We supply handling gear to stone yards and paving contractors, who still move heavy blocks with slings and two men.
We need a battery-powered vacuum lifter that hangs from a yard crane and lets one operator grip, steer and set down a block.

1. Load: the heaviest regular piece is a concrete block of 1,020 × 460 × 340 mm, 375 kg, lifted by its top. The smallest clear face is 560 × 340 mm.
2. EN 13155: carry twice the working load, and hold the load for five minutes after power fails, on dense stone and on porous concrete.
3. No flat battery or single cut wire may drop the load. Release takes both hands. Lost grip is shown and sounded, even with the main supply dead.
4. Two hours' continuous running per charge, with no cable or hose to the crane.
5. Crane hooks measure up to 50 mm across the section. Headroom from stone to hook seat is 500 mm at most. Blocks hang level.
6. Mass 38 kg at most.
7. Steering handle: three or more working heights over at least 350 mm, grips never under 200 mm above the stone, 200 N on one grip without damage, no dropping when unlocked. It also parks the crane's pendant (54 × 40 mm, 1 kg).
8. Off the hook, it fits a bay 750 wide, 400 deep and 950 mm high.
9. Outdoor use: stone dust, wet stone, showers.
10. A worn gripping face is changed in the yard with one ordinary hand tool.
11. 300 a year, at a factory cost of €1,900 or less. Our shop cuts, folds, welds and machines metal and assembles electrics. Regular suppliers offer castings, forgings, mouldings, extrusions, rubber goods, circuit boards and the usual finishes.

The designer's answer:

I rate the lifter at 380 kg, just above the 375 kg block. That is 3.73 kN, and twice it is 7.46 kN. The double load must hold at the lowest vacuum I allow before the alarm, which I set at 65 kPa. So the seal must enclose 7.46 / 65 = 0.115 m².

**One pad on a narrow face**

The smallest face leaves room for a plate of 500 × 300 mm with 20 to 30 mm to spare all round. A foam ring 16 mm wide, set 6 mm in from the edge, encloses 456 × 256 mm with round corners. That is 0.116 m², or 7.54 kN at 65 kPa. Two pads in the same outline would each lose a border to their own seal and enclose at most 0.104 m², or 6.8 kN, which is too little. It has to be one pad.

The foam is 12 mm thick and sits in a channel. A 6 mm rubber mat stands 2 mm proud of the rim and meets the stone when the foam is down to 8 mm, a squeeze of one third. The mat then stops the squeeze and resists sliding, and its grooves spread the vacuum.

The plate is 12 mm aluminium 6061-T6, milled from sheet. It weighs about 3.1 kg. The same shape in steel is 9.0 kg and would bring the lifter to 40 kg, over the limit. A casting would still need its sealing faces machined, and its pores could leak.

**Vacuum that outlives the battery**

With no line to the crane, the pump rides on the lifter. A vacuum cylinder drawn by the load itself would need no battery, but its single stroke cannot make up a steady leak through concrete. I take a bought 24 V diaphragm pump of 70 L/min. While it grips, the whole unit draws 115 W, so two hours need 230 Wh. A 24 V 12 Ah lithium pack holds 288 Wh.

A tank between pump and pad gives an instant grip and a reserve. Its tube is 170 × 90 × 160 mm inside, 2.45 L. When the operator grips, the mat closes a gap of up to 4 mm and squeezes 4 mm × 0.113 m² = 0.45 L of air into the tank. From 72 kPa that leaves 72 − 101 × 0.45 / 2.45 = 53 kPa, a little less with the air in the line, before the pump finishes the job. The tube is 6063-T6 with a 5 mm wall, because welding softens it to about 65 MPa of yield. I estimate 39 MPa at full vacuum. A 4 mm wall would see 39 × (5/4)² = 61 MPa.

The solenoid valve joins pad and tank when it has no current, so a dead battery never vents the pad, and the load hangs on the tank's reserve. Its positive supply can be switched on only by two buttons pressed together, after which a relay holds it, and its negative comes only through the controller. One button pair is on the handle, 274 mm apart, and one on the body, 260 mm apart, both beyond the span of one hand. Sensor and gauge read the pad side through a water trap that never shuts, since a shut trap would leave them reading the tank while the pad leaked. A 9 V cell keeps the alarm alive.

**Headroom and the load path**

The pump on top of the tank would make a slim body, but the stack would reach 108 + 176 + 107 = 391 mm above the stone. The roof would rise by at least 71 mm and the hook seat to 510 mm. So tank, pump and battery stand side by side on a floor round a central steel spine, and the roof stays at 320 mm.

The spine's top is the lug, above the pad's centre so that blocks hang level. A hook cannot enter a plain hole in it, so it carries a bought bow shackle, 65 mm wide inside. The load runs from plate through four M8 screws to a 10 mm base, a folded foot, two 12 mm pins, the beam and spine, and the shackle. The housing carries none of it.

At the double load the base bends between its screws and the foot's end, 27 mm away: 3.73 kN × 27 mm = 101 N·m, or 49 MPa, where S235 yields at 235. Each pin steps 7 mm from beam flange to foot flange: 1.87 kN × 7 mm = 13 N·m, or 77 MPa against over 300 for C45. The pin holes of spine and beam are drilled in one line after welding, so that the flanges share the load.

The pins also make the pad change quick: two clips, two pins and one hose clamp. Two teeth on the foot sit off-centre, so the pad goes on only one way round.

**A handle that locks but does not fall**

Two arms straddle the body and swing on one low axis, fixed to the frame because 1.5 mm sheet could not take the moment. With 200 N at 668 mm, that is 134 N·m. Friction alone would need a huge brake, so a spring plunger drops into holes 34 mm from the axis. The 8 mm pin sees 3.9 kN, or 78 MPa in shear.

The arms stand at 17, 40 or 65 degrees for work and upright for storage. The lower stop lies 3 degrees past the lowest setting, which lets the plunger reach its hole. With a lowest setting of 15 degrees, the undersides of the unlocked grips would sink to 70 + 668 × sin 12° − 18 = 191 mm, 9 mm too low. With 17 they stop at 70 + 668 × sin 14° − 18 = 214 mm. At 65 degrees the lifter is still about 490 mm deep over the pendant's cradle, too much for the bay, and that earns the fourth hole. Six disc springs on the far pivot, nested in three pairs, press with about 6.8 kN on two bronze faces: 6,800 × 0.2 × 2 × 0.012 = 33 N·m. The handle's weight takes an estimated 14 N·m with the cradle empty, and the 1 kg pendant adds about 6 N·m at the lowest setting. Three single springs would hold only 16 N·m, and the bar would sink under the pendant.

**Making 300 a year**

The cost aim rules out a moulded housing, whose tool would load every unit. Housing, roof cap, door and covers are laser-cut DC01, folded where they need depth, and the frame is welded S235. Both are powder coated, and fits and threads are finished after welding. Arms, brace and bar are sawn from aluminium sections, pins and bushes are turned, and corner clamps and button collars are milled. Pump, valves, battery, fittings, shackle, plunger and switches are bought.

The door lock's cam needs a slot in the roof, and the door's top edge leaves a 2 mm gap to it. Showers would run in at both, so a cap 8 mm high is welded over them. It meets the roof behind the slot and laps over the housing's sides. In front its lip ends 2 mm above the door, which swings out below it.

Assembly starts with the coated frame. Tank, bulkhead, board, valve and pump go on in the open, then battery and door. The housing drops over the lug, and the back cover follows, wired on the bench. Pad, shackle and handle come last.

**Check against the brief**

1. Load and face: met, rated 380 kg, with a 500 × 300 mm pad.
2. Twice the load: the pad's hold isn't shown. At 65 kPa it has only 1 % to spare, 7.54 against 7.46 kN, and the squeezed foam pushes the stone away. Alarm and pump restart must be set higher to cover that push, once it is worked out, and the hold is to be proven on the first unit. Base and pins pass the sums above, but beam and spine are to be worked out, and plate, welds and foot are to be proof-loaded. Five minutes without power: the reserve from 67 kPa, where the pump restarts, down to 32 kPa, where the load just hangs, is 35/101 × 2.45 = 0.85 L. That meets the rule only on stone leaking under 0.17 L/min. On porous concrete at 5 L/min it lasts about 10 seconds, so this is missed. Meeting it would take a tank of some 70 L, and the alarm is the only protection. Two safety chains from the frame must catch the block from below; they are to be sized for the drop and fit the 3.5 kg left. They can go round only once the block is just off the ground and must come off there again, so at that height nothing catches it, and hands and feet must stay clear. The miss stays open: the buyer has yet to be asked whether chains may stand in for the five minutes.
3. Two-hand release: the buttons of each pair are wired in series for it, but the board's relay and controller are not drawn, so it is to be tested. Power loss: missed on porous concrete and not yet shown on dense stone, whose leak, with that of valves and fittings, must be measured against 0.17 L/min. No flat battery or cut wire vents the pad, but with the pump dead a block of porous concrete drops once the reserve has leaked away. Single faults are to be tested, and so is the alarm, both shown and sounded on the 9 V cell alone. Nothing senses a hanging load, so both buttons release it in the air too; the chains must catch this as well.
4. Running time: met with a new battery, 288 / 115 = 2.5 hours; once it holds under 230 Wh it must be replaced.
5. Hook and headroom: met, a 65 mm bow and 439 mm to the hook seat. The lug is over the pad's centre, so a block gripped in its middle hangs level to about half a degree; one gripped off-centre tilts.
6. Mass: 34.5 kg as drawn. The chains are still to be weighed: together with the brake bush's broader rim, the float stop and the gasket they must keep to the 3.5 kg left.
7. Handle: three working heights over 410 mm and a cradle 60 × 46 mm inside for the pendant, both met. The grips' height is met too: at least 240 mm when locked, and 214 mm on the lower stop when unlocked. Holding when unlocked is met in the dry: with the pendant parked the brake has 33 N·m against 20, but it takes about 80 N to raise the bar. Water may cost it friction, so it is to be tested wet with the pendant parked. The 200 N load is missed: I estimate that the rim of the brake bush's thin flange may yield locally from about 100 N. It needs a broader rim, worked out for 200 N under the springs' 6.8 kN, with the stop slot moved clear and the stop plate deepened behind it, and then a test. The pin's fits alone leave about 3 mm of play at the bar.
8. Storage: met, about 660 × 300 × 820 mm.
9. Weather: dust is filtered at the fan and in the water trap, which is to be tested. Showers are met at the roof: the cap covers the cam's slot and the gap above the door, and foam squeezed round the spine closes its slot. The cap's lip hangs about 14 mm in front of that gap and 2 mm above it, so only rain flatter than atan(2/14) = 8 degrees gets in. Rain driven at the fan, the vents and the narrow gaps beside the door is to be tested. The back cover has no gasket yet and needs one. On wet stone, trap and tank must be drained by hand, and nothing shuts water off from valve and pump. The pump needs a float stop between it and the tank, and the valve must be rated for water.
10. Pad change: met with a spare pad at hand and one tool for the hose clamp. Mat and seal are bonded on, so the whole pad is swapped.
11. Cost: not costed; it must be worked out against the €1,900 before release. Folded sheet, stock sections and bought vacuum parts serve it.

The model that follows still lacks the chains, the broader rim, the float stop and the gasket. All four hold up its release.

design.py (build123d, millimetres) builds the pieces and their assembly, and ends with product, the parts list, where each made piece names the folder of its shop programs. Its other words: bodies: what moves as one, the first standing still; joins: how the copies of a body hold; joints: a tree, each at 0 in the pose drawn; after: joints that move first; holds_by: the pair that keeps a setting, or hand, or load; loose: taken away before the rest moves; flexible: thin and springy; stops: copies that meet at the end of a range; cables: drawn only; order: each copy with the way it comes from, and how far; show: about six seconds of the product at work; stands: false if it is held, hung or bolted down; mounted: what a wall, door or bench holds; comes_out: pulls right out; slack: loose by nature, but captive; prop: only held or worked on; in_place: wound, tied or threaded where it sits; carries: the load of its use; yearly: how many are made in a year; spec: the ratings, loads, sizes and flows of such a product. Part 1 of 3:

FILE: design.py
"""Battery vacuum block lifter with a guide handle: 380 kg on one suction plate."""
import math

from build123d import *

# Heights count from the top of the block. The handle reaches toward +x; y runs along the plate.

BLOCK = (460, 1020, 340)  # the work: 375 kg of concrete
G14, G14_PITCH, BORE = 13.16, 1.337, 7  # ISO 228 G1/4 ports, which also take ISO 7 R1/4 tapers, and the clear bore of the vacuum line

# Suction pad
PAD_W, PAD_L, PAD_R, PAD_T, PAD_TOP, PAD_EDGE = 300, 500, 50, 12, 14, 2
RIM, CHANNEL_W, CHANNEL_DEPTH, RECESS = 4, 20, 6, 4
MAT_T, GROOVE_W, GROOVE_DEPTH, OVAL_RUN, OVALS, MAT_HOLE = 6, 6, 2.5, 220, (42, 84), 20
SEAL_W, SEAL_T, SEAL_EDGE = 16, 12, RIM + 2  # squeezed by a third when the mat meets the stone
PORT = (-84, 134)
MAT_HOLES = [PORT, (-PORT[0], -PORT[1])]  # it fits either way round
BASE_W, BASE_L, BASE_T = 124, 230, 10
BASE_BOLTS = [(x, y) for x in (-50, 50) for y in (-102, 102)]

# Frame
CHANNEL_T = 5
FLOOR_T, FLOOR_TOP, FLOOR_END, FLOOR_H = 2, 108, 133.5, 22  # the cooling air leaves past both ends
FOOT_W, FOOT_L, FOOT_Z = 90, 150, PAD_TOP + BASE_T
FOOT_H = FLOOR_TOP - FLOOR_T - FOOT_Z  # the floor stands on the foot with the pin holes in line
TOOTH_Y, TOOTH_W, TOOTH_H = 24, 24, 10  # a tooth on each of the foot's flanges finds its slot in the floor
BEAM_W, BEAM_L, BEAM_Z, BEAM_END_H = 76, 322, 58, 25
PIN_D, PIN_L, PIN_HEAD, PIN_Y, PIN_Z = 12, 104, (16, 4), 60, 76  # pad coupling
CLIP_HOLE, CLIP_AT, CLIP_SLACK = 3.5, FOOT_W + 2.4, 0.4  # the clip still enters on a foot that is 1.5 too wide
SPINE_T, SPINE_W, SPINE_FOOT, SPINE_Z = 15, 92, 160, BEAM_Z + CHANNEL_T
LUG_Z, LUG_R, SHACKLE_PIN, SPACER_T, LUG_SEAL_T = 345, 21, 22, 6, 6
KEEPER_D, KEEPER_AT = 4, -44  # stops the shackle's pin from unscrewing
WALL_Z, WALL_H, WALL_END, WALL_SCREWS = 194, 118, -24, [(-35, 215), (-35, 295)]  # bulkhead

# Housing, door and back cover
SHEET, HALF_L, HALF_W, SKIRT, ROOF = 1.5, 142, 160, 85, 320
SEAM, DOOR_GAP, INSIDE = 0.2, 1.5, HALF_W - SHEET - 0.3  # the sides spring onto the floor
REAR = [(84, ROOF), (101, 294), (HALF_L, 127), (HALF_L, SKIRT)]
FRONT = [(-HALF_L, SKIRT), (-HALF_L, 302), (-131, ROOF)]
SIDE_SCREWS = [(-110, 95), (110, 95), (-4, 268)]  # the last holds the bulkhead, on the near side
LOCK_WASHERS = {4: (7, 0.5), 5: (9, 0.6)}  # diameter and thickness by thread; they lie within the heads of the screws that clamp thin sheet
VENTS, VENT_PITCH = (82, 172), 10
GLAND, WALL_PORT = (-75, 122), (-116, 218)
FAN, FAN_HOLES, FAN_T, MESH_T = (77, 195), 82.5, 25, 3  # 92 mm fan
LOCK_Z, LOCK_L, CAM_T, CAM_REACH = 280, 30, 3, 42
CAP, CAP_H, CAP_LIP, CAP_LAP = (-147, -98), 8, 2, 10  # roof cap: front and back, height, the lip's clearance over the door, and the ends' lap over the sides
HINGE, HINGE_Y, HINGE_STUDS = (-137, SKIRT), 110, (-18, 18)
COVER, HATCH = (312, 166), (284, 148)  # the pump comes out through the slope
COVER_SCREWS = [(u, v) for u in (-149.5, 149.5) for v in (-66, 0, 66)]
SCREEN, GAUGE, HORN, SWITCH, SOCKET = (50, 44), (-42, 44), (-95, 44), (70, -20), (110, -20)  # on the back cover
PANEL_BUTTONS, GAUGE_D, GAUGE_L, HORN_D = [(-130, 44), (130, 44)], 40, 40, 28  # one hand can't reach both buttons

# Vacuum unit, batteries and board
# The tank holds 2.45 litres. Its wall is sized for the weld-softened tube: 39 MPa at full vacuum, where 65 MPa of yield are left
TANK, TANK_SIZE, TANK_WALL, TANK_L, END_T = (-2, 103), (180, 100), 5, 160, 8
TANK_TOP = FLOOR_TOP + TANK_L + 2 * END_T
TANK_FEET = [(x, y) for x in (-101, 101) for y in (-38, 38)]
VALVE_PORT, PUMP_PORT, SWITCH_PORT, DRAIN = (42, 27), (74, -23), (-60, -8), (70, 25)
LINE_Y, LINE_Z, FILTER_X, FILTER_W, ELBOW_H, FITTING_L = 22, 296, -80, 40, 16, 22
VALVE_W, VALVE_L, VALVE_STROKE, VALVE_SCREWS = 32, 56, 13, [(10, 16), (-10, -14)]
VALVE_X = -(SPINE_T + VALVE_W) / 2
WALL_ELBOW_H, PAD_ELBOW_H, HOSE_LEAN, NIPPLE_L = 54, 34, 7, VALVE_X - FILTER_X - (VALVE_W + FILTER_W) / 2
PUMP, PUMP_H, MOUNT_H, CHECK_L = (64, -62), 92, 15, 30
PUMP_FEET = [(x, y) for x in (-40, 40) for y in (-30, 30)]
PUMP_INLET = (TANK[0] + PUMP_PORT[0] - PUMP[0], 60)
BATTERY, BATTERY_SIZE, STRAP_W = (-88, -70), (75, 130, 130), 25
BATTERY_POLES = [(24, -45), (24, -25)]
TRAY = (BATTERY_SIZE[0] + 4 * SHEET, BATTERY_SIZE[1] + 4 * SHEET, 16)
CELL, CELL_SIZE, CELL_POLES = (8, 24), (46.4, 26.5, 17.5), (-6.35, 6.35)  # IEC 6F22, the 9 V block that backs up the alarm
HOLDER_T, HOLDER_SCREWS = 2, [(-31, 0), (31, 0)]
BOARD, BOARD_SIZE, BOARD_T, STANDOFF, BOARD_SPACER = (-98, 254), (92, 104), 1.6, 10, 25
BOX = (BOARD_SIZE[0] + 8, BOARD_SIZE[1] + 8, 36)
BOARD_HOLES = [(u, v) for u in (-40, 40) for v in (-46, 46)]
SENSOR = (-34, 30)
PLUGS = {  # first pin, pitch and pin count of each connector on the board; but for the screw terminals, no two are alike
    "pump": (-25, -44, 5.08, 2), "switch": (-13, -44, 5.08, 2), "charge": (5, -44, 5.08, 2), "battery": (25, -44, 5.08, 2),
    "tank": (-40, -14, 2, 2), "valve": (-31, -14, 3.96, 2), "fan": (-20, -14, 2.5, 2), "screen": (-10, -14, 2, 4),
    "panel": (4, -14, 2.5, 4), "horn": (17.5, -14, 2, 3), "handle": (28, -14, 2.5, 5), "backup": (37, -4, 1.5, 2)}

# Handle: lengths run along the arms from the pivot
PIVOT_X, PIVOT_Z, ARM_ANGLE, ARM_Y = -6, 70, 40, 197
SECTOR_R, SECTOR_T, INDEX_R, INDEX_PIN, INDEX_HOLE, STROKE = 46, 10, 34, 8, 8.1, 8
SETTINGS = (-23, 0, 25, 50)  # degrees above the working angle; the last stows the handle when off the hook
OVERRUN = 3  # the stops lie so many degrees past the end settings, which lets the plunger reach their holes
SWING = (SETTINGS[0] - OVERRUN, SETTINGS[-1] + OVERRUN)
STOP_R, STOP_ANGLE, STOP_D, STOP_HEAD, STOP_SLOT = 24, 60, 8, 13, 14  # the screw's head runs in the slot
STOP_AT = (STOP_R * math.cos(math.radians(STOP_ANGLE)), STOP_R * math.sin(math.radians(STOP_ANGLE)))
BRACKET_T, BRACKET_R, BRACKET_W, BRACKET_S, BRACKET_H, INDEX_TAIL, STOP_TAIL = 10, 12, 60, 45, 58, 52, 28
BUSH_D, BUSH_PLAY, BUSH_BORE, BUSH_RIM, BUSH_FLANGE, SIDE_PLAY = 16, 0.05, 10.2, 24, 1, 0.3  # flange and washer take the tilt
# Brake on the far pivot: three nested pairs of disc springs, each disc 2.45 high when free, press with 6.8 kN and hold 33 Nm
BRAKE_RIM, THRUST_T, DISC_T, DISC_H, PAIRS = 32, 1.5, 1.75, 2, 3
PAIR_H = DISC_H + DISC_T
BUSH_L, BRAKE_L = BUSH_FLANGE + BRACKET_T + SIDE_PLAY, BUSH_FLANGE + BRACKET_T + THRUST_T + PAIRS * PAIR_H
BRACKET_Y = BEAM_L / 2 + SECTOR_T + BUSH_FLANGE
PLUG_D, PLUG_L, ARM_PIN = 36, 36, 72
PLUG_SCREW, PLUG_HOLE, PLUG_SEAT, SEAT_D, SPOT_D, PLUG_FILLET = 12, 13.5, 3, 36.2, 22, 1  # the plug sits in a flat seat, drawn in at 90 Nm
DOWEL_D, DOWEL_R, DOWEL_IN, DOWEL_L, DOWEL_HOLE = 4, (PLUG_D + PLUG_SCREW) / 4, 6, 14, 10  # keys the plug to its bracket, midway between thread and rim
ARM_D, ARM_CORE, RIB_W, ARM_L, ARM_PITCH = 34, 27, 12, 525, 127
ARM_BORE, SPIGOT_D, SPIGOT_L, PLUG_THREAD, STEM_THREAD = 22, 21.7, 82, 21, 23
ARM_S, ARM_HOLES = BRACKET_S - PLUG_SEAT + PLUG_L, [ARM_PIN + k * ARM_PITCH for k in range(4)]
BLOCK_W, BLOCK_IN, BLOCK_OUT, BLOCK_BORE, SLIT, CLAMP_Y = 40, 40, 32, ARM_D + 0.2, 1.5, 24.5
BRACE_D, BRACE_S, BRACE_PIN = 28, ARM_S + ARM_L - BLOCK_W / 2, 30
BRACE_WALL, BRACE_SEAT = 2, 20
BRACE_L = 2 * (ARM_Y - BLOCK_IN + BRACE_SEAT) - 1
BAR_D, BAR_WALL, BAR_L, BAR_S = 25, 2, 650, 668
STEM_D, STEM_TO_BAR, SLEEVE_D, SLEEVE_L, SLEEVE_OUT = 28, BAR_S - ARM_S - ARM_L, 32, 72, 27
STEM_L, TEE_SPOT, TEE_SEAT = STEM_TO_BAR - 10, 15, SLEEVE_D / 2 - 1.5
INSERT_D, INSERT_L = 20.7, 30  # fills the bar where a tee screw clamps it
GRIP_D, GRIP_L = 36, 105
COLLAR_D, COLLAR_W, COLLAR_Y, POD_L, POD_W, POD_ANGLE, BUTTON_TRAVEL = 38, 28, 137, 26, 20, -35, 1.5
BUTTON_BORE, BUTTON_SCREW, TAG_PITCH = 12.1, POD_L - 4, 2.8  # the wired button is pushed in and held by a set screw
WIRE_HOLE, WIRE_HOLES = 9, (-COLLAR_Y, COLLAR_Y, -112)  # two buttons and the lead
CRADLE_ANGLE, CRADLE_MOUTH, CRADLE_RISE, CRADLE_Y = 40, 42, 18, 36  # tilt, and the web's place from the bar's axis
CRADLE_L, CRADLE_W, CRADLE_H, CRADLE_T, CRADLE_WEB, CRADLE_LIP, CRADLE_END = 80, 66, 52, 3, 27, 13, 16
RING_D, RING_T, RING_LUG, RING_SCREW = 42, 10, 18, 22


def channel_section(points, t, r):
    """Section of a sheet that turns left through these outer corners, with the inner radius r."""
    with BuildSketch() as section:
        with BuildLine():
            FilletPolyline(*points, radius=r + t)
            offset(amount=t, side=Side.LEFT)
        make_face()
    return section.sketch


def u_section(width, height, t):
    """Section of a channel that stands on its web."""
    return channel_section([(-width / 2, height), (-width / 2, 0), (width / 2, 0), (width / 2, height)], t, t)


def turned(*steps, bore=0):
    """A round body along z from (diameter, from, to) steps."""
    with BuildPart() as body:
        for d, z0, z1 in steps:
            with Locations((0, 0, (z0 + z1) / 2)):
                Cylinder(d / 2, abs(z1 - z0))
        if bore:
            Hole(bore / 2)
    return body.part


def hexagon(flats, z0, z1):
    with BuildPart() as body:
        with BuildSketch(Plane.XY.offset(z0)):
            RegularPolygon(flats / 2, 6, major_radius=False)
        extrude(amount=z1 - z0)
    return body.part


def pad_outline(inset):
    with BuildSketch() as outline:
        RectangleRounded(PAD_W - 2 * inset, PAD_L - 2 * inset, PAD_R - inset)
    return outline.sketch


# ---- Suction pad

def make_suction_plate():
    with BuildPart() as plate:
        extrude(pad_outline(0), -PAD_T)
        fillet(plate.edges().group_by(Axis.Z)[-1], PAD_EDGE)
        with BuildSketch(Plane.XY.offset(-PAD_T)):
            add(pad_outline(RIM))
        extrude(amount=RECESS, mode=Mode.SUBTRACT)
        with BuildSketch(Plane.XY.offset(-PAD_T)):
            add(pad_outline(RIM))
            add(pad_outline(RIM + CHANNEL_W), mode=Mode.SUBTRACT)
        extrude(amount=CHANNEL_DEPTH, mode=Mode.SUBTRACT)
        with Locations(-Plane.XY.offset(RECESS - PAD_T)), Locations(*BASE_BOLTS):
            CounterSinkHole(4.5, 9, counter_sink_angle=90)
        with Locations(PORT):
            Hole(G14 / 2)
    return plate.part


def make_face_mat():
    with BuildPart() as mat:
        extrude(pad_outline(RIM + CHANNEL_W), MAT_T)
        with BuildSketch():  # oval and crossing air grooves
            for r in OVALS[::-1]:
                SlotCenterToCenter(OVAL_RUN, 2 * r + GROOVE_W, rotation=90)
                SlotCenterToCenter(OVAL_RUN, 2 * r - GROOVE_W, rotation=90, mode=Mode.SUBTRACT)
            Rectangle(PAD_W, GROOVE_W)
            Rectangle(GROOVE_W, PAD_L)
        extrude(amount=GROOVE_DEPTH, mode=Mode.SUBTRACT)
        with Locations(*MAT_HOLES):
            Hole(MAT_HOLE / 2)
    return mat.part


def make_seal():
    """Drawn at its free height, reaching into the stone that squeezes it."""
    with BuildPart() as seal:
        with BuildSketch():
            add(pad_outline(SEAL_EDGE))
            add(pad_outline(SEAL_EDGE + SEAL_W), mode=Mode.SUBTRACT)
        extrude(amount=SEAL_T)
    return seal.part


def make_pad_base():
    with BuildPart() as base:
        with BuildSketch():
            RectangleRounded(BASE_W, BASE_L, 10)
        extrude(amount=BASE_T)
        with Locations(*BASE_BOLTS):
            Hole(4.5)
    return base.part


def make_foot():
    with BuildPart() as foot:
        with BuildSketch(Plane.XZ):
            add(u_section(FOOT_W, FOOT_H, CHANNEL_T))
        extrude(amount=FOOT_L / 2, both=True)
        fillet(foot.edges().filter_by(Axis.X).group_by(Axis.Z)[-1], 10)
        with BuildSketch(Plane.YZ.offset(-FOOT_W / 2), Plane.YZ.offset(FOOT_W / 2 - CHANNEL_T)), Locations((TOOTH_Y, FOOT_H)):
            Trapezoid(TOOTH_W, TOOTH_H, 60, align=(Align.CENTER, Align.MIN))
        extrude(amount=CHANNEL_T)
        with Locations(Plane.YZ), Locations((-PIN_Y, PIN_Z - FOOT_Z), (PIN_Y, PIN_Z - FOOT_Z)):
            Hole(PIN_D / 2 + 0.3)
    return foot.part


def make_coupling_pin():
    with BuildPart() as pin:
        add(turned((PIN_HEAD[0], -PIN_HEAD[1], 0), (PIN_D, 0, PIN_L)))
        chamfer(pin.edges().sort_by(Axis.Z)[-1], 1.5)
        chamfer(pin.edges().sort_by(Axis.Z)[0], 1)
        with Locations(Plane.YZ), Locations((0, CLIP_AT)):
            Hole(CLIP_HOLE / 2)
    return pin.part


# ---- Frame

def make_beam():
    with BuildPart() as beam:
        with BuildSketch(Plane.XZ):
            add(u_section(BEAM_W, FLOOR_TOP - FLOOR_T - BEAM_Z, CHANNEL_T))
        extrude(amount=BEAM_L / 2, both=True)
        with BuildSketch(Plane.YZ):  # the ends pass under the housing
            with Locations((-BEAM_L / 2, BEAM_END_H), (BEAM_L / 2, BEAM_END_H)):
                RectangleRounded(30, 50, 4, align=(Align.CENTER, Align.MIN))
            with Locations((-PIN_Y, PIN_Z - BEAM_Z), (PIN_Y, PIN_Z - BEAM_Z)):
                Circle(PIN_D / 2 + 0.3)
        extrude(amount=BEAM_W, both=True, mode=Mode.SUBTRACT)
    return beam.part


def make_spine():
    """The lifting lug. Below the roof it runs down to the coupling pins."""
    eye, neck, shoulder = LUG_Z - SPINE_Z, ROOF - SPINE_Z, 36
    with BuildPart() as spine:
        with BuildSketch(Plane.YZ) as outline:
            with BuildLine():
                Polyline((0, 0), (SPINE_FOOT / 2, 0), (SPINE_FOOT / 2, shoulder), (SPINE_W / 2, shoulder), (SPINE_W / 2, neck))
                with BuildLine(mode=Mode.PRIVATE):
                    crown = CenterArc((0, eye), LUG_R, 30, 60)
                Line((SPINE_W / 2, neck), crown @ 0)
                add(crown)
                mirror(about=Plane.YZ)
            make_face()
            fillet([v for v in outline.vertices() if v.Y == shoulder], 6)
            with Locations((0, eye)):
                Circle(SHACKLE_PIN / 2 + 0.5, mode=Mode.SUBTRACT)
            with Locations((0, neck / 2 + 5)):  # lightening slot
                SlotOverall(170, 46, rotation=90, mode=Mode.SUBTRACT)
            with Locations((-PIN_Y, PIN_Z - SPINE_Z), (PIN_Y, PIN_Z - SPINE_Z)):
                Circle(PIN_D / 2 + 0.3, mode=Mode.SUBTRACT)
            with Locations(*[(y, z - SPINE_Z) for y, z in WALL_SCREWS]):
                Circle(2.5, mode=Mode.SUBTRACT)
            with Locations(*[(LINE_Y - along, LINE_Z + up - SPINE_Z) for up, along in VALVE_SCREWS]):
                Circle(2.25, mode=Mode.SUBTRACT)
        extrude(amount=SPINE_T / 2, both=True)
    return spine.part


def make_index_plate():
    with BuildPart() as plate:
        add(turned((2 * SECTOR_R, 0, SECTOR_T), bore=10))
        with Locations(*[Rot(0, 0, 180 + ARM_ANGLE + a) * Pos(INDEX_R, 0) for a in SETTINGS]):
            Hole(INDEX_HOLE / 2)
    return plate.part


def make_stop_plate():
    """The far pivot; its slot ends the handle's swing just past the end settings."""
    spare = math.degrees((STOP_SLOT - STOP_HEAD) / 2 / STOP_R)
    with BuildPart() as plate:
        with BuildSketch() as outline:
            with Locations((-PIVOT_X, BEAM_Z - PIVOT_Z - 6)):
                Rectangle(BEAM_W + 16, 58, align=(Align.CENTER, Align.MIN))
            fillet(outline.vertices().group_by(Axis.Y)[-1], 25)
            with BuildLine(mode=Mode.PRIVATE):
                swing = CenterArc((0, 0), STOP_R, STOP_ANGLE + ARM_ANGLE + SWING[0] + spare, SWING[1] - SWING[0] - 2 * spare)
            SlotArc(swing, STOP_SLOT, mode=Mode.SUBTRACT)
        extrude(amount=SECTOR_T)
        Hole(5)
    return plate.part


def pan(length, width, height, t):
    """A sheet with four flanges and notched corners."""
    with BuildPart() as body:
        for plane, across, along in ((Plane.XZ, length, width), (Plane.YZ, width, length)):
            with BuildSketch(plane):
                add(u_section(across, height, t))
            extrude(amount=along / 2 - 3 * t, both=True)
    return body.part


def make_floor():
    with BuildPart() as floor:
        add(pan(2 * FLOOR_END, 2 * INSIDE, FLOOR_H, FLOOR_T), rotation=(180, 0, 0))
        with BuildSketch():
            Rectangle(SPINE_T + 1, SPINE_W + 1)
            with Locations(BATTERY), GridLocations(0, TRAY[1] + 2, 1, 2):
                SlotOverall(STRAP_W + 6, 4)
            with Locations(PUMP), Locations(*PUMP_FEET):
                Circle(3.2)
            with Locations(TANK):
                with Locations(*TANK_FEET):
                    Circle(3.2)
                with Locations(DRAIN):
                    Circle(13)
            with Locations((0, TOOTH_Y)), GridLocations(FOOT_W - CHANNEL_T, 0, 2, 1):
                Rectangle(CHANNEL_T + 4, TOOTH_W + 0.6)
        extrude(amount=-FLOOR_T, mode=Mode.SUBTRACT)
        with Locations(Plane.XZ), Locations(*[(x, z - FLOOR_TOP) for x, z in SIDE_SCREWS[:2]]):
            Hole(2.7)
        with Locations(Plane.YZ.offset(-FLOOR_END)), Locations(*[(y + dy, SIDE_SCREWS[0][1] - FLOOR_TOP) for y in (-HINGE_Y, HINGE_Y) for dy in HINGE_STUDS]):
            Hole(2.25, FLOOR_T)
    return floor.part


def make_bulkhead():
    """Carries the board and stays the housing's near side, to which its wide holes let it be set."""
    with BuildPart() as wall:
        with BuildSketch():
            add(channel_section([(-24, -INSIDE), (0, -INSIDE), (0, WALL_END)], SHEET, SHEET))
        extrude(amount=WALL_H)
        with Locations(Plane.YZ), Locations((0, -WALL_Z)):
            with Locations(*WALL_SCREWS):
                Hole(3.25)
            with Locations(BOARD), Locations(*BOARD_HOLES):
                Hole(2.1)
        with Locations(Plane.XZ), Locations((SIDE_SCREWS[2][0] - SPINE_T / 2 - SHEET, SIDE_SCREWS[2][1] - WALL_Z)):
            Hole(2.7)
    return wall.part


def make_battery_tray():
    return pan(*TRAY, SHEET)


def make_tank_tube():
    with BuildPart() as tube:
        with BuildSketch():
            Rectangle(*TANK_SIZE)
            offset(amount=-TANK_WALL, mode=Mode.SUBTRACT)
        extrude(amount=TANK_L)
    return tube.part


def make_tank_base():
    with BuildPart() as base:
        with BuildSketch():
            RectangleRounded(TANK_SIZE[0] + 42, TANK_SIZE[1] + 4, 4)
        extrude(amount=END_T)
        with Locations(*TANK_FEET):
            Hole(3)
        with Locations(DRAIN):
            Hole(G14 / 2)
    return base.part

def make_tank_lid():
    """It lies on half of the tube's wall; the weld fills the corner."""
    with BuildPart() as lid:
        with BuildSketch():
            RectangleRounded(TANK_SIZE[0] - TANK_WALL, TANK_SIZE[1] - TANK_WALL, 1)
        extrude(amount=END_T)
        with Locations(VALVE_PORT, PUMP_PORT, SWITCH_PORT):
            Hole(G14 / 2)
    return lid.part


def make_lug_spacer():
    return turned((40, 0, SPACER_T), bore=SHACKLE_PIN + 1)


def make_lug_seal():
    """Stuck under the roof, it is squeezed by a quarter round the spine and keeps water out of the slot."""
    with BuildPart() as seal:
        with BuildSketch():
            RectangleRounded(SPINE_T + 9, SPINE_W + 9, 3)
            Rectangle(SPINE_T - 3, SPINE_W - 3, mode=Mode.SUBTRACT)
        extrude(amount=LUG_SEAL_T)
    return seal.part


# ---- Housing and door, both drawn from the plate's centre line

SLOPE = (Vector(REAR[1][0], 0, REAR[1][1]) - Vector(REAR[2][0], 0, REAR[2][1])).normalized()
PANEL = Plane([(REAR[1][0] + REAR[2][0]) / 2, 0, (REAR[1][1] + REAR[2][1]) / 2], x_dir=(0, 1, 0), z_dir=(SLOPE.Z, 0, -SLOPE.X))
CAM_X = LOCK_L - HALF_L

def make_housing():
    roof_x, relief = FRONT[2][0] + 2, 3 * SHEET
    brow = Vector(REAR[0]) + (Vector(REAR[1]) - Vector(REAR[0])).normalized() * relief
    with BuildPart() as housing:
        with BuildSketch(Plane.YZ.offset(roof_x)), Locations((0, ROOF)):  # roof and sides
            add(u_section(2 * HALF_W, 2 * relief, SHEET), rotation=180)
        extrude(amount=REAR[0][0] - roof_x - relief)
        with BuildSketch(Plane.XZ.offset(-HALF_W), Plane.XZ.offset(HALF_W - SHEET)):
            Polygon(*FRONT, *REAR, align=None)
            with Locations((0, ROOF)):
                Rectangle(2 * HALF_L, 2 * relief, mode=Mode.SUBTRACT)
        extrude(amount=SHEET)
        with BuildSketch(Plane.XZ):
            add(channel_section([brow, REAR[0], (roof_x, ROOF)], SHEET, SHEET))
        extrude(amount=HALF_W - relief, both=True)
        with BuildSketch(Plane.XZ):  # brow, sloping panel and apron; their seams with the sides are welded
            add(channel_section([*REAR[:0:-1], brow], SHEET, SHEET))
        extrude(amount=HALF_W - SHEET - SEAM, both=True)
        with BuildSketch(Plane.XY.offset(ROOF)):
            RectangleRounded(SPINE_T + 2, SPINE_W + 2, 1)
            with Locations((CAM_X + CAM_T / 2, 0)):
                SlotOverall(48, CAM_T + 3, rotation=90)
        extrude(amount=-SHEET, mode=Mode.SUBTRACT)
        with Locations(Plane.XZ), Locations(*SIDE_SCREWS[:2]):
            Hole(2.4)
        with BuildSketch(Plane.XZ.offset(HALF_W)):
            with Locations(VENTS), GridLocations(VENT_PITCH, VENT_PITCH, 4, 9):
                Circle(1.5)
            with Locations(GLAND):
                Circle(8.1)
            with Locations(SIDE_SCREWS[2]):
                Circle(2.4)
        extrude(amount=-SHEET, mode=Mode.SUBTRACT)
        with Locations(Plane.XZ.offset(-HALF_W)), Locations(WALL_PORT):
            Hole(10.1, SHEET)
        with BuildSketch(PANEL):
            RectangleRounded(*HATCH, 6)
            with Locations(*COVER_SCREWS):
                Circle(2.7)
        extrude(amount=-SHEET, mode=Mode.SUBTRACT)
    return housing.part


def make_roof_cap():
    """Keeps rain from the cam's slot and the gap over the door, which swings out below its lip."""
    (front, back), end = CAP, HALF_W + SEAM
    with BuildPart() as cap:
        with BuildSketch(Plane.XZ):
            add(channel_section([(back, ROOF), (back, ROOF + CAP_H), (front, ROOF + CAP_H), (front, ROOF + CAP_LIP)], SHEET, SHEET))
        extrude(amount=end, both=True)
        with BuildSketch(Plane.XZ.offset(-end - SHEET), Plane.XZ.offset(end)), Locations((front, ROOF - CAP_LAP)):
            Rectangle(back - front, CAP_LAP + CAP_H, align=(Align.MIN, Align.MIN))
        extrude(amount=SHEET)
    return cap.part


def make_back_cover():
    """Carries the controls, and is wired on the bench."""
    with BuildPart() as cover:
        with BuildSketch():
            RectangleRounded(*COVER, 6)
            with Locations(SCREEN):
                Rectangle(90.2, 42.2, mode=Mode.SUBTRACT)
            with Locations(SWITCH):
                Rectangle(19.2, 12.9, mode=Mode.SUBTRACT)
        extrude(amount=SHEET)
        for d, places in ((GAUGE_D + 0.4, [GAUGE]), (HORN_D + 0.4, [HORN]), (12.2, PANEL_BUTTONS), (8.2, [SOCKET]), (4.8, COVER_SCREWS)):
            with Locations(*places):
                Hole(d / 2)
    return cover.part


def make_door():
    with BuildPart() as door:
        with BuildSketch(Plane.XZ):
            add(channel_section(FRONT[::-1], SHEET, SHEET))
        extrude(amount=HALF_W - SHEET - DOOR_GAP, both=True)
        with BuildSketch(Plane.YZ.offset(-HALF_L)):
            with Locations(FAN):
                for r in (43, 34, 25):  # three rings of eight slots
                    Circle(r)
                    Circle(r - 5, mode=Mode.SUBTRACT)
                with PolarLocations(0, 4, 22.5, 180):
                    Rectangle(90, 4, mode=Mode.SUBTRACT)
                with GridLocations(FAN_HOLES, FAN_HOLES, 2, 2):
                    Circle(2.25)
            with Locations((0, LOCK_Z)):
                add(lock_section(0.2))
        extrude(amount=SHEET, mode=Mode.SUBTRACT)
    return door.part


def lock_section(play=0):
    """M22 barrel with two flats."""
    with BuildSketch() as section:
        Circle(11 + play)
        Rectangle(20 + 2 * play, 30, mode=Mode.INTERSECT)
    return section.sketch


def make_lock_cam():
    with BuildPart() as cam:
        with BuildSketch():
            SlotCenterPoint((0, (CAM_REACH - 10) / 2), (0, 0), 20)
            Rectangle(8.2, 8.2, mode=Mode.SUBTRACT)
        extrude(amount=CAM_T)
    return cam.part


def make_board():
    with BuildPart() as board:
        with BuildSketch():
            Rectangle(*BOARD_SIZE)
        extrude(amount=BOARD_T)
        with Locations(*BOARD_HOLES):
            Hole(1.6)
    return board.part


def make_board_cover():
    """Hood over the board, open below for the leads."""
    with BuildPart() as cover:
        add(pan(*BOX, SHEET), rotation=(180, 0, 0))
        split(bisect_by=-Plane.XZ.offset(BOX[1] / 2 - 3 * SHEET))
        for d, places in ((3.4, BOARD_HOLES), (8, [SENSOR])):
            with Locations(*places):
                Hole(d / 2)
        with Locations(CELL), Locations(*HOLDER_SCREWS):
            Hole(2.1)
    return cover.part


# ---- Handle

def bracket_blank(tail):
    with BuildPart() as bracket:
        with BuildSketch():
            add(channel_section([(-tail, 0), (BRACKET_S, 0), (BRACKET_S, BRACKET_H)], BRACKET_T, BRACKET_R))
        extrude(amount=BRACKET_W / 2, both=True)
        fillet(bracket.edges().filter_by(Axis.Y).group_by(Axis.X)[0], 27)
        fillet(bracket.edges().filter_by(Axis.X).group_by(Axis.Y)[-1], 14)
    return bracket.part


def make_bracket(tail, tapped_at, tapped):
    with BuildPart() as bracket:
        add(bracket_blank(tail))
        with Locations(Plane.XZ):
            Hole(BUSH_D / 2)
            with Locations(tapped_at):
                Hole(tapped / 2)
        with BuildSketch(Plane.YZ.offset(BRACKET_S)), Locations((ARM_Y - BRACKET_Y, 0)):
            Circle(SEAT_D / 2)
        extrude(amount=-PLUG_SEAT, mode=Mode.SUBTRACT)
        with BuildSketch(Plane.YZ.offset(BRACKET_S - BRACKET_T)), Locations((ARM_Y - BRACKET_Y, 0)):
            Circle(SPOT_D / 2)
        extrude(amount=-BRACKET_R, mode=Mode.SUBTRACT)
        with Locations(Plane.YZ), Locations((ARM_Y - BRACKET_Y, 0)):
            Hole(PLUG_HOLE / 2)
            with Locations((DOWEL_R, 0)):
                Hole(DOWEL_D / 2)
    return bracket.part


def make_index_bracket():
    return make_bracket(INDEX_TAIL, (-INDEX_R, 0), 16)


def make_stop_bracket():
    return make_bracket(STOP_TAIL, STOP_AT, STOP_D)


def make_pivot_bush(rim=BUSH_RIM, length=BUSH_L):
    """Clamped to the frame by its screw at 30 Nm; the bracket turns on it."""
    return turned((rim, 0, BUSH_FLANGE), (BUSH_D - BUSH_PLAY, 0, length), bore=BUSH_BORE)


def make_brake_bush():
    return make_pivot_bush(BRAKE_RIM, BRAKE_L)


def make_arm_plug():
    with BuildPart() as plug:
        add(turned((PLUG_D, -PLUG_L, 0), (SPIGOT_D, 0, SPIGOT_L)))
        ends = plug.edges().filter_by(GeomType.CIRCLE).sort_by(Axis.Z)
        chamfer([ends[0], ends[-1]], 1)
        fillet(plug.edges().filter_by(Plane.XY).filter_by_position(Axis.Z, -1, 1).sort_by(SortBy.RADIUS)[0], PLUG_FILLET)
        with Locations((0, 0, -PLUG_L)):
            Hole(PLUG_SCREW / 2, PLUG_THREAD)
            Hole(5.1, PLUG_THREAD + 4)
        with Locations((0, DOWEL_R, -PLUG_L)):
            Hole(DOWEL_D / 2, DOWEL_HOLE)
        with Locations(Plane.YZ), Locations((0, ARM_PIN)):
            Hole(2.5)
    return plug.part


def arm_section():
    """Round tube with four ribs."""
    with BuildSketch() as section:
        Rectangle(ARM_D, RIB_W)
        Rectangle(RIB_W, ARM_D)
        Circle(ARM_D / 2, mode=Mode.INTERSECT)
        Circle(ARM_CORE / 2)
        fillet(section.vertices(), 0.8)
        Circle(ARM_BORE / 2, mode=Mode.SUBTRACT)
    return section.sketch


def make_arm():
    with BuildPart() as arm:
        extrude(arm_section(), ARM_L)
        with Locations(-Plane.XY):  # clears the plug's fillet
            CounterSinkHole(ARM_BORE / 2, ARM_BORE / 2 + PLUG_FILLET, 2, 90)
        with Locations(Plane.YZ), Locations(*[(0, z) for z in ARM_HOLES]):
            Hole(2.5)
    return arm.part


def make_corner_block():
    """Clamps the arm (along x) and takes the brace (along y)."""
    with BuildPart() as block:
        with Locations((0, (BLOCK_OUT - BLOCK_IN) / 2)):
            Box(BLOCK_W, BLOCK_IN + BLOCK_OUT, BLOCK_W)
        with Locations(Plane.YZ):
            Hole(BLOCK_BORE / 2)
        with Locations(Plane.XZ.offset(BLOCK_IN)):
            Hole(BRACE_D / 2 + 0.1, BRACE_SEAT)
        with Locations((0, BLOCK_OUT)):
            Box(BLOCK_W, 2 * BLOCK_OUT, SLIT, mode=Mode.SUBTRACT)
        with Locations((0, CLAMP_Y, -BLOCK_W / 2)):
            Hole(2.5)
            Hole(2.75, BLOCK_W / 2)
            Hole(4.75, 6)
        with Locations((0, -BRACE_PIN)):
            Hole(3)
    return block.part


def make_brace():
    with BuildPart() as brace:
        add(turned((BRACE_D, -BRACE_L / 2, BRACE_L / 2), bore=BRACE_D - 2 * BRACE_WALL))
        with Locations(Plane.XZ), Locations((0, BRACE_PIN - ARM_Y), (0, ARM_Y - BRACE_PIN)):
            Hole(3)
    return brace.part


def make_tee_stem():
    with BuildPart() as stem:
        add(turned((STEM_D, -STEM_L, 0), (SPIGOT_D, 0, SPIGOT_L)))
        chamfer(stem.edges().sort_by(Axis.Z)[-1], 1)
        with Locations((0, 0, -STEM_L)):
            Hole(4, STEM_THREAD)
            Hole(3.4, STEM_THREAD + 4)
        with Locations(Plane.XZ), Locations((0, -STEM_TO_BAR)):  # saddle for the sleeve
            Hole(SLEEVE_D / 2)
        with Locations(Plane.YZ), Locations((0, ARM_PIN)):
            Hole(2.5)
    return stem.part


def make_tee_sleeve():
    with BuildPart() as sleeve:
        add(turned((SLEEVE_D, SLEEVE_OUT - SLEEVE_L, SLEEVE_OUT), bore=BAR_D + 0.2))
        with BuildSketch(Plane.YZ.offset(TEE_SEAT)):  # spot face for the screw's head
            Circle(TEE_SPOT / 2)
        extrude(amount=SLEEVE_D, mode=Mode.SUBTRACT)
        with Locations(Plane.YZ):
            Hole(4.25)
    return sleeve.part


def make_bar_insert():
    with BuildPart() as insert:
        add(turned((INSERT_D, -INSERT_L / 2, INSERT_L / 2)))
        with Locations(Plane.YZ):
            Hole(4.5)
        with Locations((0, 0, INSERT_L / 2)):  # for the rod that sets it in the bar
            Hole(2.5, INSERT_L / 2)
    return insert.part


def make_handlebar():
    with BuildPart() as bar:
        add(turned((BAR_D, -BAR_L / 2, BAR_L / 2), bore=BAR_D - 2 * BAR_WALL))
        with Locations(Plane.YZ), Locations((0, -ARM_Y), (0, ARM_Y)):
            Hole(4.25)
        with Locations(Rot(0, 0, POD_ANGLE - ARM_ANGLE) * Plane.YZ.offset(BAR_D / 2).location), Locations(*[(0, -y) for y in WIRE_HOLES]):
            Hole(WIRE_HOLE / 2, BAR_D / 2)
    return bar.part


def make_button_collar():
    with BuildPart() as collar:
        with BuildSketch() as outline:
            Circle(COLLAR_D / 2)
            Rectangle(POD_L, POD_W, align=(Align.MIN, Align.CENTER))
            fillet(outline.vertices().group_by(Axis.X)[-2], 6)
        extrude(amount=COLLAR_W / 2, both=True)
        Hole(BAR_D / 2 + 0.15)
        with Locations(Plane.YZ.offset(POD_L)):  # thumb button
            Hole(BUTTON_BORE / 2, POD_L)
        with Locations(Plane.XZ.offset(POD_W / 2)), Locations((BUTTON_SCREW, 0)):
            Hole(2, POD_W / 2)
        with Locations(-Plane.YZ.offset(-COLLAR_D / 2)):
            Hole(2, COLLAR_D / 2)
    return collar.part


def make_cradle():
    """Lipped channel that the crane's pendant slides into: x runs down from the mouth, y away from the near cheek."""
    t, length, width, high = CRADLE_T, CRADLE_L, CRADLE_W, CRADLE_H
    with BuildPart() as cradle:
        with BuildSketch(Plane.YZ):
            add(channel_section([(CRADLE_LIP, high), (0, high), (0, 0), (width, 0), (width, high), (width - CRADLE_LIP, high)], t, t))
        extrude(amount=length)
        with Locations((CRADLE_WEB, 0)):
            Box(length, width, 3 * t, align=Align.MIN, mode=Mode.SUBTRACT)
        with BuildSketch(Plane.XZ.offset(-width)):
            Polygon((CRADLE_WEB, 3 * t), (length, 3 * t), (length, high - CRADLE_END), align=None)
        extrude(amount=t, mode=Mode.SUBTRACT)
        with BuildSketch(Plane.XY.offset(3 * t)):  # the tab that the pendant stands on
            add(channel_section([(length - t, 0), (length + 3 * t, 0), (length + 3 * t, width / 2)], t, t))
        extrude(amount=high - 6 * t)
    return cradle.part


def ring_outline():
    with BuildSketch() as outline:
        Circle(RING_D / 2)
        Polygon((0, 0), (0, CRADLE_RISE), (-28, CRADLE_RISE), (-20, 4), align=None)
        with Locations((RING_SCREW, 0)):
            RectangleRounded(12, RING_LUG, 3)
        Circle(BAR_D / 2 + 0.1, mode=Mode.SUBTRACT)
        Rectangle(RING_D, 3, align=(Align.MIN, Align.CENTER), mode=Mode.SUBTRACT)
    return outline.sketch


def make_cradle_ring():
    with BuildPart() as ring:
        extrude(ring_outline(), RING_T)
        with Locations(Plane.XZ.offset(RING_LUG / 2)), Locations((RING_SCREW, RING_T / 2)):
            Hole(2)
            Hole(2.25, RING_LUG / 2)
    return ring.part


# ---- Standard fasteners

def make_cap_screw(d, length):
    with BuildPart() as screw:
        add(turned((d, -length, 0), ({4: 7, 5: 8.5, 8: STOP_HEAD, 10: 16}[d], 0, d)))
        chamfer(screw.edges().sort_by(Axis.Z)[-1], d / 10)
        add(hexagon(0.8 * d, 0.45 * d, d), mode=Mode.SUBTRACT)
    return screw.part


def make_button_screw(d, length):
    head, high = {3: (5.6, 2.4), 4: (7.6, 2.2), 5: (9.5, 2.75), 8: (14, 4.4), 12: (21, 6.6)}[d]
    with BuildPart() as screw:
        add(turned((d, -length, 0), (head, 0, high)))
        fillet(screw.edges().sort_by(Axis.Z)[-1], 0.7 * high)
        add(hexagon(0.6 * d, 0.4 * high, high), mode=Mode.SUBTRACT)
    return screw.part


def make_lock_washer(d):
    """Drawn pressed flat and without its ribs."""
    outside, t = LOCK_WASHERS[d]
    return turned((outside, 0, t), bore=d + 0.3)


def make_pad_screw():
    with BuildPart() as screw:
        add(turned((8, -30, 0)))
        Cone(4, 8.96, 4.96, align=(Align.CENTER, Align.CENTER, Align.MAX))
        add(hexagon(5, -3, 0), mode=Mode.SUBTRACT)
    return screw.part


def make_set_screw(length):
    return turned((4, -length, 0)) - hexagon(2, -1.5, 0)


def make_nut(d, flats, high, collar=0):
    with BuildPart() as nut:
        add(hexagon(flats, 0, high))
        add(turned((0.94 * flats, 0, high + collar)))
        Hole(d / 2)
    return nut.part


def make_clinch_nut(d, shank, body, high=2):
    return turned((shank, -0.9, 0), (body, 0, high), bore=d)


def make_board_spacer():
    return turned((3, -6, 0)) + hexagon(5.5, 0, BOARD_SPACER) - turned((3, BOARD_SPACER - 8, BOARD_SPACER))


def make_disc_spring():
    """DIN 2093 A 31.5, at its fitted height about z = 0."""
    low, high = -DISC_H / 2, DISC_H / 2
    with BuildPart() as disc:
        with BuildSketch(Plane.XZ):
            Polygon((8.15, high - DISC_T), (15.75, low), (15.75, low + DISC_T), (8.15, high), align=None)
        revolve()
    return disc.part


def make_r_clip():
    with BuildPart() as clip:
        with BuildLine() as path:
            FilletPolyline((20, 0), (-34, 0), (-34, 14), (-18, 14), (-10, 3), (0, 8.3), (10, 3), (20, 10), radius=4)
        with BuildSketch(Plane(path.line @ 0, z_dir=path.line % 0)):
            Circle(1.25)
        sweep()
    return clip.part


# ---- Bought units

def make_shackle():
    """Bow shackle, 22 mm pin; the pin lies along x."""
    bar, jaw, bow, rise = 19, 41, 42, 61
    eye = (jaw + bar) / 2
    with BuildPart() as shackle:
        with BuildLine(Plane.XZ) as path:
            crown = CenterArc((0, rise), bow, -35, 250)
            for end, side in ((0, 1), (1, -1)):
                TangentArc(crown @ end, (side * (eye + 1), 14), tangent=crown % end * -side)
        with BuildSketch(Plane(path.wire() @ 0, z_dir=path.wire() % 0)):
            Circle(bar / 2)
        sweep(path=path.wire())
        with BuildSketch(), Locations((-eye, 0), (eye, 0)):
            RectangleRounded(bar + 1, 42, 6)
            split(bisect_by=Plane.XZ)
        revolve(axis=Axis.X)
        with Locations(Plane.YZ):
            add(turned((20, -45, 0), (SHACKLE_PIN + 0.4, 0, 45)), mode=Mode.SUBTRACT)
    return shackle.part


def make_shackle_pin():
    with BuildPart() as pin:
        add(turned((20, -58, 0), (SHACKLE_PIN, -20, 40), (30, 40, 46)))
        chamfer(pin.edges().sort_by(Axis.Z)[0], 2)
        with Locations(Plane.XZ), Locations((0, KEEPER_AT)):
            Hole(KEEPER_D / 2)
        with BuildSketch(Plane.XZ):
            with Locations((0, 56)):
                Trapezoid(28, 24, 72)
            with Locations((0, 57)):
                Circle(4, mode=Mode.SUBTRACT)
        extrude(amount=5, both=True)
    return pin.part


def make_plunger_body():
    return turned((16, -BRACKET_T, 9)) + hexagon(19, 9, 14) - turned((INDEX_PIN + 0.05, -BRACKET_T, 14))


def make_plunger_knob():
    tip = -BRACKET_T - STROKE
    with BuildPart() as knob:
        with BuildSketch(Plane.XZ) as profile:
            Polygon((0, tip), (3.2, tip), (4, tip + 1), (4, 14), (9, 14), (10, 20), (16.5, 29), (16.5, 37), (0, 39), align=None)
            fillet([v for v in profile.vertices() if v.X > 16], 4)
        revolve()
    return knob.part


def make_grip():
    with BuildPart() as grip:
        add(turned((GRIP_D, 5 - GRIP_L, 5)))
        fillet(grip.edges().sort_by(Axis.Z)[-1], 8)
        add(turned((BAR_D - 0.8, -GRIP_L, 0), (12, 3.5, 5)), mode=Mode.SUBTRACT)
    return grip.part


def make_cable_clip():
    """Pushes into a hole of the arm."""
    with BuildPart() as clip:
        add(turned((4.9, -6.2, 0), (5.7, -7, -6.2), (4.5, -9, -7)))
        with BuildSketch(Plane.XZ):
            Polygon((-5, 0), (12, 0), (12, 2), (-5, 2), align=None)
            with Locations((14, -1)):
                Circle(5)
                Circle(3.5, mode=Mode.SUBTRACT)
        extrude(amount=4, both=True)
    return clip.part


def make_grommet():
    return turned((11, 0, 1.5), (WIRE_HOLE, -3.5, 0), (10.2, -4.5, -3.3), bore=7)


def make_lock_body():
    with BuildPart() as body:
        extrude(lock_section(), LOCK_L - 0.2)
        add(turned((38, -4, 0)))
        chamfer(body.edges().sort_by(Axis.Z)[0], 3)
        Hole(8)
    return body.part


def make_lock_plug():
    with BuildPart() as plug:
        add(turned((15.9, -4, LOCK_L)))
        with Locations((0, 0, LOCK_L)):
            Box(8, 8, 2 * CAM_T - 0.4)
            Hole(2.5, 12)
        with Locations((0, 0, -4)):
            Box(2.5, 9, 16, mode=Mode.SUBTRACT)
    return plug.part


def make_hinge_leaf(fixed):
    """Half of a concealed hinge; its pin lies along y."""
    with BuildPart() as leaf:
        with BuildSketch(Plane.XZ):
            with Locations((2.75 if fixed else -2.75, 4)):
                Rectangle(1.5, 15, align=(Align.CENTER, Align.MIN))
        extrude(amount=30, both=True)
        with BuildSketch(*([Plane.XZ.offset(-9.9)] if fixed else [Plane.XZ.offset(-30), Plane.XZ.offset(10.2)])):
            Circle(3.5)
            with Locations((2.75 if fixed else -2.75, 2)):
                Rectangle(1.5, 4)
        extrude(amount=19.8)
        if fixed:
            with Locations(Plane.YZ), Locations(*[(y, SIDE_SCREWS[0][1] - HINGE[1]) for y in HINGE_STUDS]):
                add(turned((4, 3.5, 12.5)))
    return leaf.part

def make_fan():
    """Blows inward; frame and rotor are one piece."""
    with BuildPart() as fan:
        with BuildSketch():
            RectangleRounded(92, 92, 5)
            Circle(44, mode=Mode.SUBTRACT)
            with GridLocations(FAN_HOLES, FAN_HOLES, 2, 2):
                Circle(2.2, mode=Mode.SUBTRACT)
        extrude(amount=FAN_T)
        add(turned((36, 3, FAN_T)))
        with Locations((0, 0, FAN_T - 1)), PolarLocations(0, 2, 45, 180):
            Box(90, 4, 2)
        with Locations((0, 0, 12)), PolarLocations(29, 7):
            Box(26, 22, 1.2, rotation=(40, 0, 0))
    return fan.part


def make_fan_filter():
    """Frame and ribs; the mesh between them is left out."""
    with BuildPart() as frame:
        with BuildSketch():
            RectangleRounded(92, 92, 5)
            Circle(44, mode=Mode.SUBTRACT)
            with PolarLocations(0, 4, 22.5, 180):
                Rectangle(90, 2)
            with GridLocations(FAN_HOLES, FAN_HOLES, 2, 2):
                Circle(2.2, mode=Mode.SUBTRACT)
        extrude(amount=MESH_T)
    return frame.part

def make_pump():
    """Two heads, the motor between them; inlet on the far head, silenced exhaust on the near one."""
    with BuildPart() as pump:
        with BuildSketch():
            RectangleRounded(98, 160, 6)
            with Locations(*PUMP_FEET):
                Circle(2.75, mode=Mode.SUBTRACT)
        extrude(amount=3)
        with Locations((0, 0, 34)):
            Cylinder(30, 90, rotation=(90, 0, 0))
        with Locations((0, -PUMP_INLET[1], 3), (0, PUMP_INLET[1], 3)):
            Box(64, 40, PUMP_H - 3, align=(Align.CENTER, Align.CENTER, Align.MIN))
        with Locations((PUMP_INLET[0], 0, PUMP_H - 14)):
            Cylinder(7, 90, rotation=(90, 0, 0))
            with Locations((0, -12)):
                Cylinder(BORE / 2, 2 * PUMP_INLET[1] + 30, rotation=(90, 0, 0), mode=Mode.SUBTRACT)
        with Locations((*PUMP_INLET, PUMP_H)):
            Hole(G14 / 2, 9)
            Hole(BORE / 2, 14)
        with Locations((-12, -8, 62), (-12, 8, 62)):
            Box(0.8, 6.3, 16)
    return pump.part


def make_pump_mount():
    return turned((5, -6, 0), (20, 0, MOUNT_H)) - turned((5, MOUNT_H - 7, MOUNT_H))


def port_stub(clear=0):
    """Thread and hexagon of a fitting: G1/4 seats on its captive sealing ring; R1/4 stands clear, with its taper drawn plain."""
    return turned((G14, -8, clear)) + hexagon(17, clear, clear + 6)


def make_fitting():
    """Straight push-in fitting for 10 mm tube."""
    return port_stub() + turned((15, 0, FITTING_L)) - turned((BORE, -8, 10), (10, 10, FITTING_L))


def make_elbow(rise, barb):
    """Along x, a swivelling push-in socket for 10 mm tube on a G1/4 thread, or a barb for 10 mm hose on an R1/4."""
    with BuildPart() as elbow:
        add(port_stub(2 * barb))
        add(turned((16, 6, rise + 8)))
        fillet(elbow.edges().sort_by(Axis.Z)[-1], 4)
        with Locations(Plane.YZ), Locations((0, rise)):
            add(turned((15, 0, 12), (10, 0, 34)) if barb else turned((15, 0, 20)))
            add(turned((BORE, 0, 34), (BORE if barb else 10, 8, 34)), mode=Mode.SUBTRACT)
        add(turned((BORE, -8, rise + 4)), mode=Mode.SUBTRACT)
    return elbow.part


def make_wall_elbow():
    with BuildPart() as elbow:
        add(hexagon(24, 0, 5))
        add(turned((20, -10, 0), (18, 0, WALL_ELBOW_H + 9)))
        fillet(elbow.edges().sort_by(Axis.Z)[-1], 4)
        with Locations(Plane.YZ), Locations((0, WALL_ELBOW_H)):
            add(turned((17, 0, 14), (10, 0, 36)))
            add(turned((BORE, 0, 36)), mode=Mode.SUBTRACT)
        add(turned((G14, -10, -1), (BORE, -1, WALL_ELBOW_H + 4)), mode=Mode.SUBTRACT)
    return elbow.part


def make_check_valve():
    return port_stub() + hexagon(17, 6, CHECK_L) - turned((BORE, -8, CHECK_L - 9), (G14, CHECK_L - 9, CHECK_L))


def make_drain_cock():
    """Drawn shut and as one piece."""
    with BuildPart() as cock:
        add(port_stub() + hexagon(17, 6, 12) + turned((10, 12, 28)))
        with Locations((0, 0, 22)):
            Box(30, 3, 10)
        add(turned((5, -8, 8), (5, 10, 28)), mode=Mode.SUBTRACT)
    return cock.part


def make_vacuum_switch():
    with BuildPart() as switch:
        add(port_stub() + turned((22, 6, 24)))
        add(turned((3, -8, 8)), mode=Mode.SUBTRACT)
        with Locations((-4, -14, 18), (4, -14, 18)):
            Box(0.8, 10, 6.3)
    return switch.part


def make_nipple():
    """R1/4 at both ends, with a 4 mm push-in branch along x."""
    with BuildPart() as nipple:
        add(turned((G14, -8, NIPPLE_L + 8)) + hexagon(17, 3, NIPPLE_L - 3))
        with Locations(Plane.YZ), Locations((0, NIPPLE_L / 2)):
            add(turned((9, 0, 20)))
            add(turned((2.5, 0, 12), (4, 12, 20)), mode=Mode.SUBTRACT)
        Hole(BORE / 2)
    return nipple.part


def make_filter():
    """Head with G1/4 ports along x and a 4 mm gauge port, over a clear bowl with its drain; the element is left out."""
    half = FILTER_W / 2
    with BuildPart() as unit:
        add(turned((FILTER_W, -100, 0)))
        fillet(unit.edges().sort_by(Axis.Z)[0], 10)
        add(turned((10, -110, -100)))
        Box(FILTER_W, FILTER_W, 28)
        add(turned((34, -92, -12), (16, -12, 0)), mode=Mode.SUBTRACT)
        with Locations(Plane.YZ):
            Hole(G14 / 2)
        with Locations(Plane.XZ):
            add(turned((9, half, half + 6)))
            add(turned((2.5, 0, half - 2), (4, half - 2, half + 6)), mode=Mode.SUBTRACT)
    return unit.part


def make_valve():
    """3/2 solenoid valve: tank toward -z, pad toward -x, vent toward -y. Without current it joins pad and tank."""
    side, end = VALVE_W / 2, VALVE_L / 2
    with BuildPart() as valve:
        Box(VALVE_W, VALVE_W, VALVE_L)
        add(turned((30, end, end + 38)))
        with Locations((-5, -18, 48), (5, -18, 48)):
            Box(0.8, 12, 6.3)
        add(turned((G14, -end, 9 - end), (BORE, -end, 0), (12, -16, 22), (4.1, 22, 50)), mode=Mode.SUBTRACT)
        with Locations(Plane.YZ):
            add(turned((BORE, -7, 0), (G14, -side, -7)), mode=Mode.SUBTRACT)
        with Locations(Plane.XZ), Locations((0, 14)):
            add(turned((13, side, side + 10)))
            add(turned((BORE, 0, side + 10)), mode=Mode.SUBTRACT)
        with Locations(Plane.YZ.offset(side)), Locations(*VALVE_SCREWS):
            Hole(2, 12)
    return valve.part


def make_valve_spool():
    return turned((11.95, 4, 9), (4, 9, 50))


def make_hose(points, d, bore, radius):
    with BuildPart() as hose:
        with BuildLine() as path:
            FilletPolyline(*points, radius=radius)
        with BuildSketch(Plane(path.line @ 0, z_dir=path.line % 0)):
            Circle(d / 2)
            Circle(bore / 2, mode=Mode.SUBTRACT)
        sweep()
    return hose.part


def make_hose_clamp():
    """Band, worm housing and the worm's head."""
    with BuildPart() as clamp:
        add(turned((16.8, 0, 9)))
        with Locations((0, 10.5, 4.5)):
            Box(12, 7, 9)
        with Locations(Plane.YZ), Locations((11, 4.5)):
            add(hexagon(7, 6, 11))
        Hole(7.8)
    return clamp.part


def make_battery():
    with BuildPart() as battery:
        with BuildSketch():
            RectangleRounded(*BATTERY_SIZE[:2], 5)
        extrude(amount=BATTERY_SIZE[2])
        with Locations((0, 0, BATTERY_SIZE[2])), Locations(*BATTERY_POLES):
            Box(0.8, 6.3, 16)
    return battery.part


def make_backup_cell():
    with BuildPart() as cell:
        Box(*CELL_SIZE)
        fillet(cell.edges().filter_by(Axis.X), 1)
        with Locations(Plane.YZ.offset(-CELL_SIZE[0] / 2)), Locations(*[(v, 0) for v in CELL_POLES]):
            add(turned((7, -2.1, 0)))
    return cell.part


def make_cell_holder():
    jaw, lip = CELL_SIZE[1] / 2 + 0.2, HOLDER_T + CELL_SIZE[2]
    with BuildPart() as holder:
        with BuildSketch():
            RectangleRounded(70, 2 * jaw + 3.2, 4)
            with Locations(*HOLDER_SCREWS):
                Circle(1.7, mode=Mode.SUBTRACT)
        extrude(amount=HOLDER_T)
        with BuildSketch(Plane.YZ):
            Polygon(*[(jaw + y, z) for y, z in ((0, 0), (1.6, 0), (1.6, lip + 2.5), (0.4, lip + 2.5), (-0.8, lip + 0.7), (0, lip + 0.1))], align=None)
            mirror(about=Plane.YZ)
        extrude(amount=15, both=True)
        with Locations((0, 0, HOLDER_T + 2)), GridLocations(CELL_SIZE[0] + 2.6, 0, 2, 1):
            Box(2, 16, 4)
    return holder.part


def make_battery_strap():
    high = BATTERY_SIZE[2] + SHEET + FLOOR_T
    with BuildPart() as strap:
        with BuildSketch(Plane.YZ):
            side = [(TRAY[1] / 2, 0), (TRAY[1] / 2, TRAY[2] + FLOOR_T), (BATTERY_SIZE[1] / 2, high)]
            inside = Polygon(*side, *[(-y, z) for y, z in side[::-1]], align=None)
            offset(amount=1.5)
            add(inside, mode=Mode.SUBTRACT)
        extrude(amount=STRAP_W / 2, both=True)
        with Locations((0, 20, high + 4)):
            Box(30, 45, 7)
    return strap.part


def make_sensor():
    with BuildPart() as sensor:
        Box(7, 7, 3.5, align=(Align.CENTER, Align.CENTER, Align.MIN))
        add(turned((3, 0, 9.5)))
        add(turned((1, 2, 9.5)), mode=Mode.SUBTRACT)
    return sensor.part


def catches(width):
    """Two barbs on a snap-in body of that width, which spring out behind the sheet."""
    with BuildPart() as barbs:
        with BuildSketch(Plane.XZ):
            Polygon((width / 2, -SHEET - 0.1), (width / 2, -7), (width / 2 + 0.6, -SHEET - 0.1), align=None)
            mirror(about=Plane.YZ)
        extrude(amount=4, both=True)
    return barbs.part
